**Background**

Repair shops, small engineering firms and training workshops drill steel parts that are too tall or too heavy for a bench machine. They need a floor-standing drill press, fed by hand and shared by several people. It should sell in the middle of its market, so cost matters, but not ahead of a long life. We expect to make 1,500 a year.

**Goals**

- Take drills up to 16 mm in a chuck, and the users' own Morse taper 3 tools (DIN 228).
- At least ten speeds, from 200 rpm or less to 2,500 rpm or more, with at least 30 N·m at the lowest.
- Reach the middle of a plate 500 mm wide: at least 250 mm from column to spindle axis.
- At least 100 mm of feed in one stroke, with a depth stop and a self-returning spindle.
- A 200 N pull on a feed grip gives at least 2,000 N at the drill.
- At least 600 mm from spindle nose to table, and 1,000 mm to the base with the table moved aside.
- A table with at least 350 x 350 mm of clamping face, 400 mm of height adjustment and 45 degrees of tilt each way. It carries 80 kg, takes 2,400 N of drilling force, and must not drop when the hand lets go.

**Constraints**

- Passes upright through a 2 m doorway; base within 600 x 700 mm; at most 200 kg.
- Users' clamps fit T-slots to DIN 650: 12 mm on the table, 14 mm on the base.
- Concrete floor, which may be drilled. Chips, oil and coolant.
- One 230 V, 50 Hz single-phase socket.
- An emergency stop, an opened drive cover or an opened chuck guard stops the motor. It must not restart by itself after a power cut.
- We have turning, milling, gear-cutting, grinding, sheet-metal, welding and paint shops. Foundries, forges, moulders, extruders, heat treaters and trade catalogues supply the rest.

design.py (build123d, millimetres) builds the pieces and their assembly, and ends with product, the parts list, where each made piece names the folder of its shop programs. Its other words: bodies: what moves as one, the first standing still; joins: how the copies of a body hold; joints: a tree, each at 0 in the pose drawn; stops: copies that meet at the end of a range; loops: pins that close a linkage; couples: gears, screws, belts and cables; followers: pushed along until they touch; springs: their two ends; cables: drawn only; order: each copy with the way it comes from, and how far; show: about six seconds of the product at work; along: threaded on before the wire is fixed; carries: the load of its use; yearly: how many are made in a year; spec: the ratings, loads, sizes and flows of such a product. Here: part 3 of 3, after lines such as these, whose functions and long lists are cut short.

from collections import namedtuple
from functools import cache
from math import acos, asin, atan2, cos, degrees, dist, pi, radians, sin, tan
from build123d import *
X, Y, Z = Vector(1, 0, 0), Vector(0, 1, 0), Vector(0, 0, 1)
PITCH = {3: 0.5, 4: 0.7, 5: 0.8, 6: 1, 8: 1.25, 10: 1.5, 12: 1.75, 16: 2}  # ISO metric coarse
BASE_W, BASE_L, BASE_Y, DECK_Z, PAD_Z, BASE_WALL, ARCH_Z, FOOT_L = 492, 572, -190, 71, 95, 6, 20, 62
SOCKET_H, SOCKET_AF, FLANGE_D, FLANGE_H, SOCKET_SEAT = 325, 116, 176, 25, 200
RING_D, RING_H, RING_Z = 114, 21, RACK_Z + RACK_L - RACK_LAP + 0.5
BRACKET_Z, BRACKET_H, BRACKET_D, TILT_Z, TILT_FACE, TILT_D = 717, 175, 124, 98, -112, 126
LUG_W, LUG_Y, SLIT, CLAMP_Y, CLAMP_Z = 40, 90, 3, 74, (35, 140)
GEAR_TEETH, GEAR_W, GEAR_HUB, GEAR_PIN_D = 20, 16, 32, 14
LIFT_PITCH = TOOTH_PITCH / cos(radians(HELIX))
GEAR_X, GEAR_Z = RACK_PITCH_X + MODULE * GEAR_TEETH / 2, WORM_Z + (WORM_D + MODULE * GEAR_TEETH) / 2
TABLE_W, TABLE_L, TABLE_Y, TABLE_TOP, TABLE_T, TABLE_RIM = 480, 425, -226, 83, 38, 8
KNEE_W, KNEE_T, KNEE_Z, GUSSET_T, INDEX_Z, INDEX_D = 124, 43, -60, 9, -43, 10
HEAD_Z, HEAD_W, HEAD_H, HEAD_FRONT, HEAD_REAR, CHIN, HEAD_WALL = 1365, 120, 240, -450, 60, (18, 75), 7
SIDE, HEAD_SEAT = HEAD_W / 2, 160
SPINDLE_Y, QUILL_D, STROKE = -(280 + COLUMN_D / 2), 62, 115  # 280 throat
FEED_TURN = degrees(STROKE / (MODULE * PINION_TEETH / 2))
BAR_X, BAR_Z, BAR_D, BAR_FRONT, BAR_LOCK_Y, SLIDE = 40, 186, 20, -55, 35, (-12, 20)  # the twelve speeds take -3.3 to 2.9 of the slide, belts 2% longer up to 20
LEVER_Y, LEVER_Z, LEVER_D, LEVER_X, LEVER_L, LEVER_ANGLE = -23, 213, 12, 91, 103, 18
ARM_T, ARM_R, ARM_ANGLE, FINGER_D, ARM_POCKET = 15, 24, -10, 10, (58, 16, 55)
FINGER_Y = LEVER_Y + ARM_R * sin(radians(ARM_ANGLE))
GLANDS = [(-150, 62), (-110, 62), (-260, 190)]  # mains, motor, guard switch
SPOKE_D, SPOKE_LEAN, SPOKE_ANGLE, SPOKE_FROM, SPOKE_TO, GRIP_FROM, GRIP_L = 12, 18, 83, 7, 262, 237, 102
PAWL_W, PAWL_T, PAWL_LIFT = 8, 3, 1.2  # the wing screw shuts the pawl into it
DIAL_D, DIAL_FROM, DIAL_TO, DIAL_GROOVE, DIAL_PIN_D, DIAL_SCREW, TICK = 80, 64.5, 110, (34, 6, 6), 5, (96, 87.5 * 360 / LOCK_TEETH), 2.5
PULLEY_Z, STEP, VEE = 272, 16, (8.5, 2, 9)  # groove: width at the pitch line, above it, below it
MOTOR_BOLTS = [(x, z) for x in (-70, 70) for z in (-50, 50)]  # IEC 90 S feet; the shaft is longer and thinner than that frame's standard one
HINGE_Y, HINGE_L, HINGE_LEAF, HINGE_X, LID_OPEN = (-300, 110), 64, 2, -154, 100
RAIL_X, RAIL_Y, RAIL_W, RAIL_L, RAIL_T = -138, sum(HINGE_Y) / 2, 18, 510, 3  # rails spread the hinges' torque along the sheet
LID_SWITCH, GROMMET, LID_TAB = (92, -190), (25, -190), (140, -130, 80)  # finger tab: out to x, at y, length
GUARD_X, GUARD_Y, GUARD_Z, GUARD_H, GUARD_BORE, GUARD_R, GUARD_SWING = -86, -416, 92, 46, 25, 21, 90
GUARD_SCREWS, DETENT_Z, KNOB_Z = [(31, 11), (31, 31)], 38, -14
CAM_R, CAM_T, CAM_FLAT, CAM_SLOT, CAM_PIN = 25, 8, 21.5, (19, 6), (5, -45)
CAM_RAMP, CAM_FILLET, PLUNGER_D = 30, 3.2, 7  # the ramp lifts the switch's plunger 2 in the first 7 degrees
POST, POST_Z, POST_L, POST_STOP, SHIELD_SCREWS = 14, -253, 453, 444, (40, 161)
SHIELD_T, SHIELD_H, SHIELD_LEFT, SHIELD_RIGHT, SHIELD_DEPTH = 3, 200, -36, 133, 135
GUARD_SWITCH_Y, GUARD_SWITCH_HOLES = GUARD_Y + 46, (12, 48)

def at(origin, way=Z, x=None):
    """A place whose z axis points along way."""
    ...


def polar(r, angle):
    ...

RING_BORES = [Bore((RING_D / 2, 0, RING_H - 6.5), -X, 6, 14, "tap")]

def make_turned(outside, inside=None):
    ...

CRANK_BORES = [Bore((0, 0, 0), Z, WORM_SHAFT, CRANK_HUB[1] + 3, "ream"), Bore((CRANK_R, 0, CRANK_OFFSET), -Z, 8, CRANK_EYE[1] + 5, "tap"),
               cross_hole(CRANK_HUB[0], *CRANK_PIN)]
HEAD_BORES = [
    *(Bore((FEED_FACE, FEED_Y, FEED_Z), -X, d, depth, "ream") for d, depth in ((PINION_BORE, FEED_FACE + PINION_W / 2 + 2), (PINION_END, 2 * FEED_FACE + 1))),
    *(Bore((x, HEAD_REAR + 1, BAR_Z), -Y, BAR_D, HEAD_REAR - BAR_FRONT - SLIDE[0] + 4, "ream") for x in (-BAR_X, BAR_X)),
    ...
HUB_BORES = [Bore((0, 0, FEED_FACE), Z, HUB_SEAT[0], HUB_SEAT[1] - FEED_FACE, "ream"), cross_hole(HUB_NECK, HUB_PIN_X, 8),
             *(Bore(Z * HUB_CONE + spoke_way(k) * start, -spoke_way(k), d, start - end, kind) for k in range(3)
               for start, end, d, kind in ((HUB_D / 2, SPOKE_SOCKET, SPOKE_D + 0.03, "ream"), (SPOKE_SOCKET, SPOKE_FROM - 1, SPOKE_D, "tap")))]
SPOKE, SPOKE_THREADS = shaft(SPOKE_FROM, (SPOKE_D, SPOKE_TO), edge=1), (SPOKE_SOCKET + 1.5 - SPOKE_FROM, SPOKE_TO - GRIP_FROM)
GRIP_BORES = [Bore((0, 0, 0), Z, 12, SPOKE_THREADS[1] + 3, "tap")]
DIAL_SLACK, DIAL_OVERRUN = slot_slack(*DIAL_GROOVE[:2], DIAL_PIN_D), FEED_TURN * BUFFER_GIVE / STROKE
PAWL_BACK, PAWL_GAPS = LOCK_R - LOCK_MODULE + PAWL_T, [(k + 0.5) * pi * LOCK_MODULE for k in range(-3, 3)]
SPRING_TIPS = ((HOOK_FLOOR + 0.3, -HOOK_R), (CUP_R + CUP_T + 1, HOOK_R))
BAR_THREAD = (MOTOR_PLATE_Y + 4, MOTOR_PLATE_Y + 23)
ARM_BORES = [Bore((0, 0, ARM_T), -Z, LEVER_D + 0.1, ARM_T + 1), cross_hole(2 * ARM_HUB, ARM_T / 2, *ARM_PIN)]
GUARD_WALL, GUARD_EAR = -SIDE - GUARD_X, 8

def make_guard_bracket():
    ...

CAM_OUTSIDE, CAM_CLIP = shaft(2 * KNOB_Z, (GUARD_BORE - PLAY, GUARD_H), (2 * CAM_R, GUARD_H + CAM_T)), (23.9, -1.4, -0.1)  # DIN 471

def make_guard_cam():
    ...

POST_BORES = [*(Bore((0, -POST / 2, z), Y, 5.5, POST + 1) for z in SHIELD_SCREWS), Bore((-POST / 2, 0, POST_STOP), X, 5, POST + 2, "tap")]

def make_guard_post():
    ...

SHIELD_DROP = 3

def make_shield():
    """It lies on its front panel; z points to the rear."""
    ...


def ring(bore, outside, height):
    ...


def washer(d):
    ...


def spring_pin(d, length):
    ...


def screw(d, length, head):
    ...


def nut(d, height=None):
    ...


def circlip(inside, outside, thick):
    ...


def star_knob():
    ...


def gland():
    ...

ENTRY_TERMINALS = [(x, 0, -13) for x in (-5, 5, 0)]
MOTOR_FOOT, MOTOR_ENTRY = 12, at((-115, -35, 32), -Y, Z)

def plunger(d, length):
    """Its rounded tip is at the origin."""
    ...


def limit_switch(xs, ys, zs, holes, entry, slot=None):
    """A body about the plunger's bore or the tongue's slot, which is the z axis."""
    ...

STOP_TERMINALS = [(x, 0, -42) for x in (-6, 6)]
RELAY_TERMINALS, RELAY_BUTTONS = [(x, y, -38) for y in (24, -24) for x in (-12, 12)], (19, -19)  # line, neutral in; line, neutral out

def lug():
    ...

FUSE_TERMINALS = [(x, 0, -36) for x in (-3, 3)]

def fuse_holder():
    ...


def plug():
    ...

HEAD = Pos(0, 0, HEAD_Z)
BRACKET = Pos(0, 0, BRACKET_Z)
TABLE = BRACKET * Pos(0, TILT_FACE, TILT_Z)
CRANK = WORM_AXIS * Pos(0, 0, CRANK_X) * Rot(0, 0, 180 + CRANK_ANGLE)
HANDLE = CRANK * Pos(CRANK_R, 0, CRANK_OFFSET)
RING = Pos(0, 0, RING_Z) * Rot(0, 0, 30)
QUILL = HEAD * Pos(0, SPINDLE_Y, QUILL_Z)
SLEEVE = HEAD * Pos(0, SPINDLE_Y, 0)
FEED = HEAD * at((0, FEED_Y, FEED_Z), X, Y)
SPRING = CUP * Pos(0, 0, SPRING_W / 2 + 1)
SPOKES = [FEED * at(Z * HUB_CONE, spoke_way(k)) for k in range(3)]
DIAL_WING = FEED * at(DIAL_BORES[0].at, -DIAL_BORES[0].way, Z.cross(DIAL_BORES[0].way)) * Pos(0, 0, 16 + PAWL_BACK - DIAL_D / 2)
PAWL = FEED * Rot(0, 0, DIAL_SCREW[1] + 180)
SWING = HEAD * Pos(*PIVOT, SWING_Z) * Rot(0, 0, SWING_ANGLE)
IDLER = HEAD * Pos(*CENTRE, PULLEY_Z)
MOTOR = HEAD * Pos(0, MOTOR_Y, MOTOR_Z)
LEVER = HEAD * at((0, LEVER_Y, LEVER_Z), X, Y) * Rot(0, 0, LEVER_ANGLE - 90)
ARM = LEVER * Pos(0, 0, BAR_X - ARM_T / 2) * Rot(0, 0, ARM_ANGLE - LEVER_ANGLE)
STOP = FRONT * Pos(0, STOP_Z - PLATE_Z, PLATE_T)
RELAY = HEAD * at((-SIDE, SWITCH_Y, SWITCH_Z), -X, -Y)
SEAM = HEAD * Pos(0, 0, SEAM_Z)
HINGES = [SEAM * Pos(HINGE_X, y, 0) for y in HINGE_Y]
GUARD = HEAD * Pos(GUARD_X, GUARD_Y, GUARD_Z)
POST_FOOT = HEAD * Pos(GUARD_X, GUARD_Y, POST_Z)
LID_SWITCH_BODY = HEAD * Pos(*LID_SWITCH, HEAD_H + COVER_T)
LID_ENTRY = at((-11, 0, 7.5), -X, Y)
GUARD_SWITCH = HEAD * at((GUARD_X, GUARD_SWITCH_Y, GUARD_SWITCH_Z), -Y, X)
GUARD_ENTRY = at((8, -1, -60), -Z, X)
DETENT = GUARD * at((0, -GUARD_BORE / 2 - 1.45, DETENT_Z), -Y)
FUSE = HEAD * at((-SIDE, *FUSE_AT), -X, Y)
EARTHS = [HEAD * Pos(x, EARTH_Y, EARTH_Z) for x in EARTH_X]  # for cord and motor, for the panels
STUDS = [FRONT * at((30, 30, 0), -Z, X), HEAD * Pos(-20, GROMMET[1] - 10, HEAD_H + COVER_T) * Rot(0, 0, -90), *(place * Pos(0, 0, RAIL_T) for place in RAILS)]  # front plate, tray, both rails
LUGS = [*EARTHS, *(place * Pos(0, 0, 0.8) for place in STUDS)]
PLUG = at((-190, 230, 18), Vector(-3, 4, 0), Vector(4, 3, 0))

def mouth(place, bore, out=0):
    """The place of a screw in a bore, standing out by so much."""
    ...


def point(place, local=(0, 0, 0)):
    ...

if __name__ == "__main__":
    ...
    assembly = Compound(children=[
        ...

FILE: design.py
        *[HEAD * at((-SIDE, y, z), -X) * gland() for y, z in GLANDS],  # Gland
        FUSE * fuse_holder(),  # Fuse holder-1
        FUSE * Pos(0, 0, -HEAD_WALL - 4) * ring(12, 17, 4),  # Fuse nut-1

        *[place * make_turned([(6.5, 0), (6.5, 0.8), (5, 0.8), (5, 8)]) for place in STUDS],  # Earth stud

        *[place * ring(5.3, 10, 0.6) for place in LUGS],  # Earth lock washer

        *[place * Pos(0, 0, 0.6) * lug() for place in LUGS],  # Earth lug
        *[place * Pos(0, 0, 1.4) * screw(5, 8, "pan") for place in EARTHS],  # Earth screw
        *[place * Pos(0, 0, 2.2) * nut(5) for place in STUDS],  # Earth nut
        PLUG * plug(),  # Plug-1
        GUARD * make_guard_bracket(),  # Guard bracket-1
        *[GUARD * at((GUARD_WALL - GUARD_EAR, y, z), -X) * screw(6, 16, "cap") for y, z in GUARD_SCREWS],  # Guard screw
        GUARD * Pos(*polar(CAM_SLOT[0], CAM_PIN[1]), GUARD_H - 13) * spring_pin(CAM_PIN[0], 20),  # Guard stop pin-1
        GUARD * make_guard_cam(),  # Guard cam-1
        GUARD * Pos(0, 0, CAM_CLIP[1] + 0.05) * circlip(CAM_CLIP[0], 30, 1.2),  # Guard circlip-1
        DETENT * make_turned([(8, -0.9), (8, 14), (13, 14), (13, 21)], [(5.05, -0.9), (5.05, 5), (0, 5), (0, 21)]),  # Detent-1
        DETENT * Sphere(2.5),  # Detent ball-1
        GUARD * at((0, -POST / 2 - 18, KNOB_Z), -Y) * star_knob(),  # Guard knob-1
        POST_FOOT * make_guard_post(),  # Guard post-1
        mouth(POST_FOOT, POST_BORES[2]) * screw(5, 8, "pan"),  # Post screw-1
        POST_FOOT * at((SHIELD_RIGHT, -POST / 2 - SHIELD_T, -SHIELD_DROP), Y, X) * make_shield(),  # Shield-1
        *[POST_FOOT * at((0, -POST / 2 - SHIELD_T, z), -Y) * washer(5) for z in SHIELD_SCREWS],  # Shield washer
        *[POST_FOOT * at((0, -POST / 2 - SHIELD_T - 1, z), -Y) * screw(5, 25, "pan") for z in SHIELD_SCREWS],  # Shield screw
        *[POST_FOOT * at((0, POST / 2, z), Y) * nut(5, 6.2) for z in SHIELD_SCREWS],  # Shield nut
        GUARD_SWITCH * limit_switch((-10, GUARD_WALL), (-10, 18), (-60, 0), [((-10, 10, -y), X) for y in GUARD_SWITCH_HOLES], GUARD_ENTRY),  # Guard switch-1
        GUARD * at((0, CAM_FLAT, GUARD_H + CAM_T / 2), -Y) * plunger(PLUNGER_D, 39),  # Guard switch plunger-1
        *[GUARD_SWITCH * at((-10, 10, -y), -X) * screw(4, 45, "cap") for y in GUARD_SWITCH_HOLES],  # Guard switch screw
    ])


def made(material, finish, **more):
    return {"material": material, "finish": finish, **more}


def bought(name, finish=None, **more):
    return {"bought": name, **({"finish": finish} if finish else {}), **more}


def thread(d, low, high, pitch=None, male=True):
    return {"male": male, "d": d, "pitch": pitch or PITCH[d], "from": [0, 0, low], "to": [0, 0, high]}


def tapped(bores):
    return [{"male": False, "d": b.d, "pitch": b.pitch or PITCH[b.d], "from": list(b.at), "to": list(b.way * b.depth + b.at)} for b in bores if b.kind == "tap"]


def copies(name, count):
    return [f"{name}-{k + 1}" for k in range(count)]


def one(*names):
    return [name + "-1" for name in names]


def put(names, way=None, travel=40, **more):
    return {"put": one(names) if isinstance(names, str) and names[0] != "@" else [names] if isinstance(names, str) else names, **({"from": list(way), "travel": travel} if way else {}), **more}


def earthing(k, way):
    return [put([name], way, 12) for name in (f"Earth stud-{k}", f"Earth lock washer-{k + 2}", f"Earth lug-{k + 2}", f"Earth nut-{k}")]


def joint(name, kind, on, moves, place, axis, limits=None, **more):
    return {"name": name, "type": kind, "on": on, "moves": moves, "at": point(place), "axis": list(axis), **({"range": list(limits)} if limits else {}), **more}


def stop(name, value, a, b):
    return {"joint": name, "at": value, "between": one(a, b)}


def way_of(place):
    return Plane(place).z_dir


def lead(entry, colours, *through, body="frame"):
    """A sheathed cable into a bought unit, and its cores to the terminals there."""
    way = -way_of(entry)
    end = (point(entry, (0, 0, -3)), way, body)
    cores = [cable(2.5, colour + " plastic", end, (point(entry, p), way, body)) for colour, p in zip(colours, ENTRY_TERMINALS)]
    return [cable(7, "black rubber", *through, (point(entry, (0, 0, 16)), way, body), end), *cores]


def cable(d, finish, *through):
    return {"d": d, "finish": finish, "through": [[p[2] if len(p) > 2 else "frame", list(p[0]), list(p[1])] for p in through]}


IRON, C45, FREE_CUTTING, S235, S355, DC01 = "cast iron", "steel C45", "free-cutting steel 11SMnPb30", "mild steel S235", "structural steel S355", "steel DC01"
CRMO = "alloy steel 42CrMo4"  # quenched and tempered as sold
RED, BLACK, GREY, BLACKENED = "#d8102a paint", "#232323 paint", "#38393b paint", "blackened steel"
MADE = {
    "Base": made(IRON, BLACK), "Socket": made(IRON, BLACK), "Column": made(S355, "polished steel"), "Rack": made(CRMO, "steel"),
    "Rack ring": made(S235, "zinc steel"), "Table bracket": made(IRON, RED), "Worm": made(CRMO, "steel"), "Lift gear": made(CRMO, "steel"), "Gear pin": made(C45, "steel"),
    "Crank": made("ductile iron", RED), "Crank handle": made(FREE_CUTTING, "chrome"), "Table": made(IRON, RED), "Table spigot": made(FREE_CUTTING, "steel"), "Index pin": made(C45, BLACKENED),
    "Head": made(IRON, GREY, threads=tapped(HEAD_BORES)), "Front plate": made(DC01, GREY), "Quill": made(C45, "polished steel"), "Spindle": made(C45, "polished steel"),
    "Buffer ring": made("rubber NBR", "black rubber"), "Drive sleeve": made(C45, "steel"), "Bearing spacer": made(S235, "steel"), "Feed pinion": made(C45, "steel"),
    "Feed hub": made(FREE_CUTTING, "chrome", threads=tapped(HUB_BORES)),
    "Spoke": made(CRMO, "chrome", threads=[thread(12, SPOKE_FROM, SPOKE_FROM + SPOKE_THREADS[0]), thread(12, GRIP_FROM, SPOKE_TO)]),
    "Grip": made("bakelite", "black plastic", threads=[thread(12, 0, GRIP_BORES[0].depth, male=False)]),
    "Depth ring": made(FREE_CUTTING, "chrome"), "Depth pawl": made(C45, BLACKENED), "Pointer": made(DC01, "zinc steel"), "Return spring": made("spring steel", BLACKENED, flexible=True), "Spring cup": made(DC01, "chrome"),
    "Spindle pulley": made(IRON, "cast iron"), "Centre pulley": made(IRON, "cast iron"), "Motor pulley": made(IRON, "cast iron"),
    "Pulley spacer": made(S235, "steel"), "Swing arm": made(S355, BLACKENED), "Pivot pin": made(C45, "steel"), "Pulley pin": made(C45, "steel"),
    **{name: made(FREE_CUTTING, BLACKENED, threads=[thread(12, *BAR_THREAD)]) for name in ("Slide bar", "Tension bar")},
    "Tension arm": made(S235, BLACKENED), "Tension lever": made(S355, "chrome"), "Motor plate": made(S235, GREY), "Tray": made(DC01, RED), "Lid": made(DC01, RED), "Striker": made(DC01, RED), "Hinge rail": made(S235, RED),
    "Guard bracket": made("aluminium 6063-T6", "black anodised"), "Guard cam": made("case-hardening steel 16MnCr5", BLACKENED), "Guard post": made(S235, BLACKENED), "Shield": made("PC", "clear")}
MOTOR_NAME = "induction motor 230 V 50 Hz 750 W 1400 rpm for drill presses, foot mounted, long 19 mm shaft, with capacitor and hand-reset thermal cut-out"
STARTER_NAME, STOP_NAME = "no-volt start and stop switch 230 V 10 A with 5.5 A overload release", "emergency stop switch 22 mm 230 V 15 A"
LID_SWITCH_NAME = "tongue safety switch 230 V 15 A, direct opening (IEC 60947-5-1 annex K), holds its tongue with 10 N"
GUARD_SWITCH_NAME = "end plunger limit switch 230 V 15 A, direct opening (IEC 60947-5-1 annex K)"
WING = bought("wing screw M8x16", "black plastic", threads=[thread(8, 0, -16)])
BOUGHT = {
    "Socket washer": bought("ISO7089 M12"), "Socket bolt": bought("ISO4017 M12x45"), "Ring screw": bought("ISO4026 M6x16"),
    "Clamp handle": bought("clamping lever M12x40", "black plastic", threads=[thread(12, 0, -LUG_W)]),
    "Handle screw": bought("shoulder screw ISO 7379 10x80 M8", BLACKENED, threads=[thread(8, 0, -13)]),
    "Table washer": bought("ISO7089 M16"), "Table spring washer": bought("spring lock washer DIN 127 M16", BLACKENED), "Table bolt": bought("ISO4017 M16x90"), "Head screw": bought("ISO4026 M10x12"),
    **{f"{name} bearing {part}": bought(kind, "steel") for part in ("inner", "outer") for name, kind in (
        ("Nose", "ball bearing 6007-2RS C3"), ("Thrust", "thrust ball bearing 51107"), ("Top", "BEARING 6005"), ("Sleeve", "ball bearing 6007-2RS"), ("Pulley", "BEARING 6203"))},
    **{name + " nut": bought(f"self-locking nylon-insert lock nut GUK M{d}x1.5", "steel", threads=[thread(d, 0, 10, 1.5, False)]) for name, d in (("Spindle", 25), ("Pulley", 30))},
    "Arbor": bought("chuck arbor MT3 to B18, DIN 238", "polished steel"), "Chuck": bought("keyless drill chuck 1 to 16 mm, B18", BLACKENED),
    "Guide screw": bought("dog point set screw M10x40", BLACKENED, threads=[thread(10, 0, -35)]), "Guide nut": bought("ISO4035 M10"),
    **{name + " circlip": bought("retaining clip " + size, BLACKENED, material="spring steel", flexible=True) for name, size in (
        ("Head", "DIN 472 62x2"), ("Sleeve", "DIN 471 35x1.5"), ("Pulley", "DIN 472 40x1.75"), ("Pin", "DIN 471 17x1"), ("Guard", "DIN 471 25x1.2"))},
    **{name + " pin": bought("spring pin ISO 8752 " + size, BLACKENED, material="spring steel") for name, size in (
        ("Hub", "8x50"), ("Depth stop", "5x16"), ("Cup", "4x12"), ("Arm", "4x24"), ("Crank", "6x26"), ("Guard stop", "5x20"))},
    "Key": bought("parallel key DIN 6885 A 6x6x22", "steel"), "Depth screw": WING, "Slide screw": WING,
    "Pointer screw": bought("ISO7045 M4x8"), "Cup washer": bought("ISO7089 M12"), "Cup nut": bought("ISO7040 M12"),
    "Bar nut": bought("ISO7040 M12"), "Motor": bought(MOTOR_NAME, BLACK, grams=10000), "Motor shaft": bought(MOTOR_NAME, BLACKENED),
    "Motor washer": bought("serrated lock washer DIN 6798 M8", "zinc steel"), "Motor bolt": bought("ISO4017 M8x30"), "Motor nut": bought("ISO7040 M8"), "Pulley screw": bought("ISO4026 M8x10"),
    "Front belt": bought("cogged V-belt XPZ 912", "black rubber", material="rubber"), "Rear belt": bought("cogged V-belt XPZ 850", "black rubber", material="rubber"),
    "Tray screw": bought("ISO7045 M6x12"), "Grommet": bought("grommet 16 x 10", "black rubber", material="rubber"),
    **dict.fromkeys(("Hinge", "Hinge leaf"), bought("steel torque hinge 64, 1.5 N m, with 100 degree stop", "zinc steel", material=DC01)), "Hinge screw": bought("ISO7045 M3x5"),
    "Lid switch": bought(LID_SWITCH_NAME, "black plastic", material="PA6"),
    "Lid switch screw": bought("ISO7045 M4x40"), "Lid switch nut": bought("ISO10511 M4"), "Plate screw": bought("ISO7045 M4x8"),
    "Emergency stop": bought(STOP_NAME, "#e6c832 plastic", material="PA6", threads=[thread(22, 0, -14, 1)]), "Emergency button": bought(STOP_NAME, "#d8352a plastic", material="PA6"),
    "Stop nut": bought("panel nut M22x1", "black plastic", material="PA6", threads=[thread(22, 0, 7, 1, False)]),
    "Starter": bought(STARTER_NAME, "black plastic", material="PA6"), "Start button": bought(STARTER_NAME, "green plastic", material="PA6"), "Stop button": bought(STARTER_NAME, "red plastic", material="PA6"),
    "Starter screw": bought("ISO7045 M4x12"), "Gland": bought("GLAND M16", "black plastic"), "Earth lock washer": bought("serrated lock washer DIN 6798 M5", "zinc steel"), "Earth lug": bought("ring terminal M5", "tin", material="copper"), "Earth screw": bought("ISO7045 M5x8"),
    "Earth stud": bought("weld stud ISO 13918 M5x8", "steel", material=S235, threads=[thread(5, 0.8, 8)]), "Earth nut": bought("ISO4032 M5"),
    "Fuse holder": bought("panel fuse holder with fuse 5x20 T 10 A 250 V", "black plastic", material="PA6", threads=[thread(12, 0, -13, 1)]),
    "Fuse nut": bought("panel nut M12x1", "black plastic", material="PA6", threads=[thread(12, 0, 4, 1, False)]),
    "Plug": bought("earthed mains plug 250 V 16 A", "black plastic", material="PVC"), "Guard screw": bought("ISO4762 M6x16"),
    "Detent": bought("ball spring plunger M8", BLACKENED, threads=[thread(8, 14, -0.9)]), "Detent ball": bought("ball spring plunger M8", "steel"),
    "Guard knob": bought("star knob screw M5x18", "black plastic", threads=[thread(5, 0, -18)]), "Post screw": bought("ISO7045 M5x8"), "Shield screw": bought("ISO7045 M5x25"), "Shield washer": bought("NYLON M5"), "Shield nut": bought("ISO7040 M5"),
    "Guard switch": bought(GUARD_SWITCH_NAME, "black plastic", material="PA6"), "Guard switch plunger": bought(GUARD_SWITCH_NAME, "steel"),
    "Guard switch screw": bought("ISO4762 M4x45")}

LIFT = (PAD_Z + SOCKET_H - BRACKET_Z, RING_Z - BRACKET_H - BRACKET_Z)
LIFT_RATIO, FEED_RATIO = LIFT_PITCH * GEAR_TEETH / 360, STROKE / FEED_TURN
CRANK_RANGE = [mm / LIFT_RATIO * GEAR_TEETH for mm in LIFT]
LEVER_RANGE = [degrees(asin((FINGER_Y - LEVER_Y + mm) / ARM_R)) - ARM_ANGLE for mm in SLIDE]
SWING_RANGE = (-17, 2)  # the arm floats: it ends where one belt comes taut, at -17 with the motor right forward
POST_RANGE = (GUARD_Z + GUARD_H + CAM_T + 4.75 - POST_Z - POST_STOP, HEAD_H - POST_Z - POST_L)
CLAMPED = one("Table bracket", "Column")
GLAND_AT = [Vector(-SIDE, y, HEAD_Z + z) for y, z in GLANDS]
LUG_AT = [(point(place, (0, 16, 3)), Plane(place).y_dir) for place in LUGS]
GROMMET_AT = Vector(*GROMMET, HEAD_Z + HEAD_H)
RELAY_AT = [point(RELAY, p) for p in RELAY_TERMINALS]

product = {
    "name": "Floor-standing drill press",
    "yearly": 1500,
    "pieces": {**{name: {"folder": name.lower().replace(" ", "_"), **piece} for name, piece in MADE.items()}, **BOUGHT},
    "bodies": {
        "frame": one("Base"),
        "rack": one("Rack"),
        "bracket": one("Table bracket", "Gear pin", "Table bolt", "Table washer", "Table spring washer") + copies("Clamp handle", 2),
        "crank": one("Worm", "Crank", "Crank pin", "Handle screw"),
        "handle": one("Crank handle"),
        "lift gear": one("Lift gear"),
        "table": one("Table", "Table spigot"),
        "index pin": one("Index pin"),
        "quill": one("Quill", "Buffer ring", "Nose bearing outer", "Thrust bearing outer", "Top bearing outer"),
        "spindle": one("Spindle", "Nose bearing inner", "Thrust bearing inner", "Top bearing inner", "Spindle nut", "Arbor", "Chuck"),
        "sleeve": one("Drive sleeve", "Sleeve circlip", "Key", "Spindle pulley", "Pulley nut") + copies("Sleeve bearing inner", 2),
        "feed": one("Feed pinion", "Feed hub", "Hub pin", "Cup washer", "Cup nut") + copies("Spoke", 3) + copies("Grip", 3),
        "motor slide": one("Tension bar", "Slide bar", "Motor plate", "Motor") + copies("Bar nut", 2) + copies("Motor washer", 8) + copies("Motor bolt", 4) + copies("Motor nut", 4),
        "rotor": one("Motor shaft", "Motor pulley", "Pulley screw"),
        "lever": one("Tension lever", "Tension arm", "Arm pin"),
        "swing arm": one("Swing arm", "Pivot pin", "Pulley pin", "Pulley spacer", "Pin circlip") + copies("Pulley bearing inner", 2),
        "centre pulley": one("Centre pulley", "Pulley circlip") + copies("Pulley bearing outer", 2),
        "lid": one("Lid", "Striker", "Hinge rail") + copies("Hinge leaf", 2) + copies("Hinge screw", 4) + ["Earth stud-3", "Earth lock washer-5", "Earth lug-5", "Earth nut-3"],
        "guard": one("Guard cam", "Guard circlip", "Guard knob"),
        "shield": one("Guard post", "Post screw", "Shield") + copies("Shield washer", 2) + copies("Shield screw", 2) + copies("Shield nut", 2),
        **{name.lower(): one(name) for name in ("Depth ring", "Depth pawl", "Depth screw", "Guard switch plunger", "Detent ball", "Emergency button", "Start button", "Stop button")}},
    "joins": [
        *([*one(a, b), "press"] for a, b in (
            ("Column", "Socket"), ("Gear pin", "Table bracket"), ("Table spigot", "Table"), ("Pivot pin", "Swing arm"), ("Pulley pin", "Swing arm"),
            ("Nose bearing inner", "Spindle"), ("Nose bearing outer", "Quill"), ("Top bearing outer", "Quill"),
            ("Hub pin", "Feed hub"), ("Depth stop pin", "Head"), ("Arm pin", "Tension arm"), ("Crank pin", "Crank"), ("Guard stop pin", "Guard bracket"),
            ("Arbor", "Spindle"), ("Chuck", "Arbor"),  # self-holding tapers, seated with a blow and freed with a drift
            ("Buffer ring", "Quill"))),  # stretched over the quill
        *([name, "Head-1", "press"] for name in copies("Cup pin", 3)),
        *([name, "Drive sleeve-1", "press"] for name in copies("Sleeve bearing inner", 2)),
        *([name, "Centre pulley-1", "press"] for name in copies("Pulley bearing outer", 2)),
        *([name, "Head-1", "snap"] for name in copies("Head circlip", 2)),
        *([*one(a, b), "snap"] for a, b in (("Sleeve circlip", "Drive sleeve"), ("Pulley circlip", "Centre pulley"), ("Pin circlip", "Pulley pin"), ("Guard circlip", "Guard cam"), ("Grommet", "Tray"))),
        ["Striker-1", "Lid-1", "weld"], ["Hinge rail-1", "Lid-1", "weld"], ["Hinge rail-2", "Tray-1", "weld"],  # spot welds
        *([stud, name, "weld"] for stud, name in zip(copies("Earth stud", 4), one("Front plate", "Tray") + copies("Hinge rail", 2)))],  # stud welds

    "joints": [
        joint("table swing", "hinge", "frame", "rack", Pos(0, 0, RING_Z), Z, holds_by=CLAMPED),
        joint("lift", "slide", "rack", "bracket", BRACKET, Z, LIFT, holds_by=CLAMPED),
        joint("crank", "hinge", "bracket", "crank", CRANK, -X, CRANK_RANGE),
        joint("handle", "hinge", "crank", "handle", HANDLE, X),
        joint("lift gear", "hinge", "bracket", "lift gear", BRACKET * Pos(GEAR_X, 0, GEAR_Z), -Y),
        joint("tilt", "hinge", "bracket", "table", TABLE, Y, holds_by=one("Table bolt", "Table")),  # once the index pin is drawn
        joint("index pin", "slide", "table", "index pin", TABLE * Pos(0, 0, INDEX_Z), -Y, (0, 70), loose=True),
        joint("feed", "hinge", "frame", "feed", FEED, X, (0, FEED_TURN)),
        joint("quill", "slide", "frame", "quill", QUILL, -Z, (0, STROKE)),
        joint("depth", "hinge", "feed", "depth ring", FEED * Pos(0, 0, DIAL_TO), X, (-DIAL_OVERRUN, FEED_TURN), holds_by=one("Depth pawl", "Feed hub"), after={"depth screw": 360, "depth pawl": PAWL_LIFT}),  # what it is set by comes off the feed's range
        joint("depth screw", "screw", "depth ring", "depth screw", DIAL_WING, way_of(DIAL_WING), (0, 360 * (DIAL_D / 2 - PAWL_BACK) / PITCH[8]), pitch=PITCH[8], comes_out=True),
        joint("depth pawl", "slide", "depth ring", "depth pawl", PAWL * Pos(-PAWL_BACK, 0, DIAL_SCREW[0]), way_of(DIAL_WING), (0, PAWL_LIFT),
              holds_by=one("Depth screw", "Depth pawl"), after={"depth screw": 360}),  # with the screw slack, the teeth's flanks lift it out
        joint("tension", "hinge", "frame", "lever", LEVER, X, LEVER_RANGE),
        joint("motor slide", "slide", "frame", "motor slide", HEAD * Pos(BAR_X, 0, BAR_Z), Y, SLIDE, holds_by=["Slide screw-2", "Tension bar-1"]),  # and the other screw on its bar
        joint("motor", "hinge", "motor slide", "rotor", MOTOR, -Z),
        joint("swing arm", "hinge", "frame", "swing arm", SWING, Z, SWING_RANGE),
        joint("centre pulley", "hinge", "swing arm", "centre pulley", IDLER, -Z),
        joint("sleeve", "hinge", "frame", "sleeve", SLEEVE * Pos(0, 0, PULLEY_Z), -Z),
        joint("spindle", "hinge", "quill", "spindle", QUILL, -Z),
        joint("lid", "hinge", "frame", "lid", HINGES[0], -Y, (0, LID_OPEN), holds_by=one("Hinge", "Hinge leaf")),
        joint("guard", "hinge", "frame", "guard", GUARD, -Z, (0, GUARD_SWING), holds_by=one("Detent ball", "Guard cam")),
        joint("guard height", "slide", "guard", "shield", GUARD, Z, POST_RANGE, holds_by=one("Guard knob", "Guard post")),
        joint("guard switch", "slide", "frame", "guard switch plunger", GUARD_SWITCH, Y, (0, 5)),
        joint("detent", "slide", "frame", "detent ball", DETENT, -Y, (0, 1.5)),
        joint("emergency stop", "slide", "frame", "emergency button", STOP, Y, (0, 5)),
        joint("start", "slide", "frame", "start button", RELAY * Pos(0, RELAY_BUTTONS[0], 10), X, (0, 3)),
        joint("stop", "slide", "frame", "stop button", RELAY * Pos(0, RELAY_BUTTONS[1], 10), X, (0, 3))],
    "stops": [
        stop("lift", LIFT[0], "Table bracket", "Socket"), stop("lift", LIFT[1], "Table bracket", "Rack ring"),  # the rack's teeth end just beyond
        stop("quill", 0, "Buffer ring", "Head"), stop("quill", STROKE, "Quill", "Guide screw"),
        stop("depth", -DIAL_OVERRUN, "Depth ring", "Depth stop pin"), stop("depth", FEED_TURN, "Depth ring", "Depth stop pin"),
        stop("depth pawl", 0, "Depth pawl", "Feed hub"), stop("depth pawl", PAWL_LIFT, "Depth pawl", "Depth ring"),
        *(stop("motor slide", end, "Slide bar", "Slide screw") for end in SLIDE),
        stop("swing arm", SWING_RANGE[0], "Centre pulley", "Rear belt"), stop("swing arm", SWING_RANGE[1], "Centre pulley", "Front belt"),
        stop("lid", 0, "Lid", "Tray"), stop("lid", LID_OPEN, "Hinge leaf", "Hinge"),
        *(stop("guard", end, "Guard cam", "Guard stop pin") for end in (0, GUARD_SWING)),
        stop("guard height", POST_RANGE[0], "Post screw", "Guard cam"), stop("guard height", POST_RANGE[1], "Guard post", "Tray")],
    "loops": [{"between": ["motor slide", "lever"], "type": "slot", "at": point(ARM, (ARM_R, 0, ARM_T / 2)), "axis": list(X), "along": list(Z)}],
    "couples": [
        {"follows": "lift gear", "drive": "crank", "ratio": 1 / GEAR_TEETH, "between": one("Lift gear", "Worm")},
        {"follows": "lift", "drive": "lift gear", "ratio": LIFT_RATIO, "between": one("Rack", "Lift gear")},
        {"follows": "quill", "drive": "feed", "ratio": FEED_RATIO, "between": one("Quill", "Feed pinion")},
        {"follows": "centre pulley", "drive": "motor", "between": one("Centre pulley", "Motor pulley"), "belt": "Rear belt-1"},
        {"follows": "sleeve", "drive": "centre pulley", "between": one("Spindle pulley", "Centre pulley"), "belt": "Front belt-1"},
        {"follows": "spindle", "drive": "sleeve", "ratio": 1, "between": one("Spindle", "Drive sleeve")}],
    "followers": [
        {"joint": "guard switch", "between": one("Guard switch plunger", "Guard cam"), "toward": -1},
        {"joint": "detent", "between": one("Detent ball", "Guard cam"), "toward": -1}],
    "springs": [{"copy": "Return spring-1", "from": ["feed", point(SPRING, (*SPRING_TIPS[0], 0))], "to": ["frame", point(SPRING, (*SPRING_TIPS[1], 0))]}],
    # Live runs through fuse, emergency stop, lid switch and guard switch to the starter
    "cables": [  # cores that meet at a sheath's end run on through it, each by itself
        cable(7, "black rubber", (point(PLUG), -way_of(PLUG)), ((-115, 135, 90), Z), ((-115, 135, 700), Z), ((-115, 135, 1340), Z), ((-115, 60, 1410), -Y), ((-115, -110, 1410), -Y), (GLAND_AT[0] - X * 25, X), (GLAND_AT[0] + X * 15, X)),
        cable(2.5, "brown plastic", (GLAND_AT[0] + X * 15, X), (point(FUSE, FUSE_TERMINALS[0]), -X)),
        cable(2.5, "brown plastic", (point(FUSE, FUSE_TERMINALS[1]), X), ((0, -200, 1470), -Y), ((-45, -300, 1475), -Y), ((-45, -350, 1475), -Y), (point(STOP, STOP_TERMINALS[0]), -Y)),
        cable(2.5, "brown plastic", (point(STOP, STOP_TERMINALS[1]), Y), ((45, -350, 1490), Y), ((45, -295, 1490), Y), (GROMMET_AT - Z * 30, Z)),
        *lead(LID_SWITCH_BODY * LID_ENTRY, ("brown", "brown"), (GROMMET_AT - Z * 30, Z), (GROMMET_AT + (1.3, 0, 3), Z)),
        cable(2.5, "brown plastic", (GROMMET_AT - Z * 30, -Z), (GLAND_AT[2] + X * 15, -X)),
        *lead(GUARD_SWITCH * GUARD_ENTRY, ("brown", "brown"), (GLAND_AT[2] + X * 15, -X), (GLAND_AT[2] - X * 25, -X), (GLAND_AT[2] + (-45, 0, -25), -Z)),
        cable(2.5, "brown plastic", (GLAND_AT[2] + X * 15, X), ((0, -230, 1545), Y), (RELAY_AT[0], -X)),
        cable(2.5, "blue plastic", (GLAND_AT[0] + X * 15, X), ((0, -190, 1500), Z), (RELAY_AT[1], -X)),
        cable(2.5, "brown plastic", (RELAY_AT[2], X), (GLAND_AT[1] + X * 15, -X)),
        cable(2.5, "blue plastic", (RELAY_AT[3], X), (GLAND_AT[1] + X * 15, -X)),
        *lead(MOTOR * MOTOR_ENTRY, ("brown", "blue", "green"), (GLAND_AT[1] + X * 15, -X), (GLAND_AT[1] - X * 25, -X), ((-112, 20, 1440), Y), body="motor slide"),
        *(cable(2.5, "green plastic", LUG_AT[0], (gland + X * 15, -X)) for gland in GLAND_AT[:2]),
        cable(2.5, "green plastic", LUG_AT[2], ((45, -350, 1530), Y), ((45, -295, 1530), Y), ((30, -150, 1440), -Z), (LUG_AT[1][0], -Y)),
        cable(2.5, "green plastic", LUG_AT[3], (GROMMET_AT + (-3.5, 0, 3), -Z), (GROMMET_AT + (-3.5, 0, -30), -Z), ((20, -150, 1440), -Z), (LUG_AT[1][0], -Y)),
        cable(2.5, "green plastic", (*LUG_AT[4], "lid"), (point(SEAM, (HINGE_X - 12, RAIL_Y + 50, -4)), -Z), (LUG_AT[5][0], -Y))],
    "order": [  # spokes, set screws and screws in tapped holes go in with thread locker, which no join names
        put("Base"), {"group": "column", "steps": [put("Socket"), put("Column", Z, 210)]}, put("@column", Z), put(copies("Socket washer", 3), Z), put(copies("Socket bolt", 3), Z, 50),
        {"group": "bracket", "steps": [
            put("Table bracket"), put("Worm", path=[[-90, 0, 0], [0, 0, 170]]), put("Lift gear", path=[[0, 0, 6], [-GEAR_X, 0, 0], [0, 0, 140]]), put("Gear pin", -Y, 70),
            put("Rack", path=[[-30, 0, 0], [0, 0, 500]]), put("Crank", X), put("Crank pin", way_of(mouth(CRANK, CRANK_BORES[2]))),
            {"group": "handle", "steps": [put("Handle screw"), put("Crank handle", -X, 100)]}, put("@handle", X), put(copies("Clamp handle", 2), -X, 50)]},
        put("@bracket", Z, 1130), put("Rack ring", Z, 510), put("Ring screw", way_of(mouth(RING, RING_BORES[0])), 20),
        {"group": "table", "steps": [put("Table"), put("Table spigot", Y)]}, put("@table", -Y), put("Table washer", -Y), put("Table spring washer", -Y), put("Table bolt", -Y, 95), put("Index pin", -Y, 70),
        {"group": "head", "steps": [
            put("Head"), put("Head circlip", Z, 50),
            {"group": "sleeve", "steps": [
                put("Drive sleeve"), put(["Sleeve bearing inner-2", "Sleeve bearing outer-2"], -Z, 50), put("Bearing spacer", -Z),
                put(one("Sleeve bearing inner", "Sleeve bearing outer"), -Z), put("Sleeve circlip", -Z), put("Key", X)]},
            put("@sleeve", Z, 60), put(["Head circlip-2"], Z, 80),
            {"group": "quill", "steps": [
                put("Spindle"), put(one("Nose bearing inner", "Nose bearing outer"), Z, 420), put(one("Thrust bearing inner", "Thrust bearing outer"), Z, 420), put("Quill", Z, 420),
                put(one("Top bearing inner", "Top bearing outer"), Z, 200), put("Spindle nut", Z, 200), put("Buffer ring", Z, 380)]},
            put("@quill", -Z, 380), put("Guide screw", -X, 50), put("Guide nut", -X), put("Depth stop pin", X), put(copies("Cup pin", 3), -X), put("Pointer", X), put("Pointer screw", X),
            {"group": "feed", "steps": [put("Feed pinion"), put("Feed hub", X, 50), put("Hub pin", Y, 60), put("Depth pawl", way_of(DIAL_WING), 10), put("Depth ring", -X, 240), put("Depth screw", way_of(DIAL_WING), 20)]},
            put("@feed", X, 190), put("Return spring", -X, 60), put("Spring cup", -X, 60),  # the cup is turned to wind the spring before it seats on its pins
            put("Cup washer", -X), put("Cup nut", -X),
            put(one("Tension bar", "Slide bar"), Y, 130), put("Tension arm", Z, 60), put("Tension lever", X, 110), put("Arm pin", way_of(mouth(ARM, ARM_BORES[1]))),
            put(["Slide screw-1"], -X), put(["Slide screw-2"], X), put("Motor plate", Y), put(copies("Bar nut", 2), Y), put(one("Motor", "Motor shaft"), Y),
            put(copies("Motor washer", 4), -Y, 10), put(copies("Motor bolt", 4), -Y, 32),
            *(put([name], path=[[0, 13, 0], [x, 0, 0]]) for k, (x, _) in enumerate(MOTOR_BOLTS) for name in (f"Motor washer-{k + 5}", f"Motor nut-{k + 1}")),
            *(put(copies("Earth " + name, 2), Z, 250) for name in ("lock washer", "lug", "screw")), put(copies("Gland", 3), -X),
            put("Fuse holder", -X), put("Fuse nut", path=[[50, 0, 0], [0, -50, 0], [0, 0, 150]]),
            put(one("Starter", "Start button", "Stop button"), -X, 50), put(copies("Starter screw", 2), -X),
            {"group": "front", "steps": [put("Front plate"), *earthing(1, Y), put(one("Emergency stop", "Emergency button"), -Y, 50), put("Stop nut", Y, 50)]},
            put("@front", -Y, 50), put(copies("Plate screw", 4), -Y),
            {"group": "guard", "steps": [
                put("Guard bracket"), put("Guard stop pin", Z), put("Guard cam", Z, 90), put("Guard circlip", -Z), put(one("Detent", "Detent ball"), -Y),
                put("Guard post", -Z, 150), put("Post screw", -X), put("Guard knob", -Y), put("Shield", -Y), put(copies("Shield washer", 2), -Y), put(copies("Shield screw", 2), -Y), put(copies("Shield nut", 2), Y)]},
            put("@guard", path=[[-2, 0, 0], [0, -200, 0]]), put(copies("Guard screw", 2), -X),
            put(one("Guard switch", "Guard switch plunger"), path=[[0, 4, 0], [-40, 0, 0]]), put(copies("Guard switch screw", 2), -X, 50),
            {"group": "tray", "steps": [
                put("Tray"), put(["Hinge rail-2"], -Z), *earthing(2, Z), *earthing(4, -Z), put("Grommet", Z), put("Lid switch", Z, 50), put(copies("Lid switch screw", 2), Z, 50), put(copies("Lid switch nut", 2), -Z)]},
            put("@tray", Z, 140), put(copies("Tray screw", 4), Z, 50), put("Spindle pulley", Z, 100), put("Pulley nut", Z, 70),
            put("Motor pulley", Z, 70), put("Pulley screw", path=[[-55, 0, 0], [0, 0, 90]]),
            {"group": "swing arm", "steps": [
                put("Swing arm"), put("Pivot pin", -Z), put("Pulley pin", Z),
                {"group": "centre pulley", "steps": [
                    put("Centre pulley"), put(["Pulley bearing inner-2", "Pulley bearing outer-2"], -Z, 60), put("Pulley spacer", -Z, 50),
                    put(one("Pulley bearing inner", "Pulley bearing outer"), -Z), put("Pulley circlip", -Z)]},
                put("@centre pulley", Z, 60), put("Pin circlip", Z)]},
            put("@swing arm", Z, 90), put("Rear belt", in_place="wound"), put("Front belt", in_place="wound"),  # endless, laid on with the motor slid forward
            {"group": "lid", "steps": [put("Lid"), put("Striker", -X, 20), put("Hinge rail", Z), *earthing(3, Z)]},
            put("@lid", Z, 110), *(put([f"Hinge-{k}", f"Hinge leaf-{k}"], -X) for k in (1, 2)),
            put(copies("Hinge screw", 4), Z, 10), put(copies("Hinge screw", 8)[4:], -Z, 10)]},
        put("@head", Z, 180), put(copies("Head screw", 2), path=[[18, 0, 0], [0, -60, 0]]),
        *(put([f"{name}-{k + 1}"], way_of(place)) for k, place in enumerate(SPOKES) for name in ("Spoke", "Grip")),
        put("Arbor", -Z, 110), put("Chuck", -Z), put("Plug", Z)],
    "show": [
        {"move": {"crank": 1440}, "seconds": 1.5}, {"move": {"start": 3}, "seconds": 0.2}, {"move": {"start": 0, "motor": 2100, "feed": FEED_TURN}, "seconds": 2, "steady": True},
        {"move": {"motor": 3600, "feed": 0}, "seconds": 1.4, "steady": True}, {"move": {"guard": GUARD_SWING, "lid": LID_OPEN}, "seconds": 1.4}],
    "carries": [{"on": one("Table"), "newtons": 800}],
    "spec": {"volts": 230, "watts": 750, "size": [None, None, 1750], "grams": 164000,
             "loads": [*({"joint": name, "newtons": 200} for name in ("feed", "crank", "tension")), {"joint": "spindle", "newton_metres": 40},
                       {"on": "Table-1", "newtons": 2400, "at": [0, SPINDLE_Y, BRACKET_Z + TILT_Z + TABLE_TOP], "way": list(-Z)}],
             "work": [{"drive": "feed", "by": "arm", "out": "quill", "travel": STROKE, "newtons": 2000}]}}
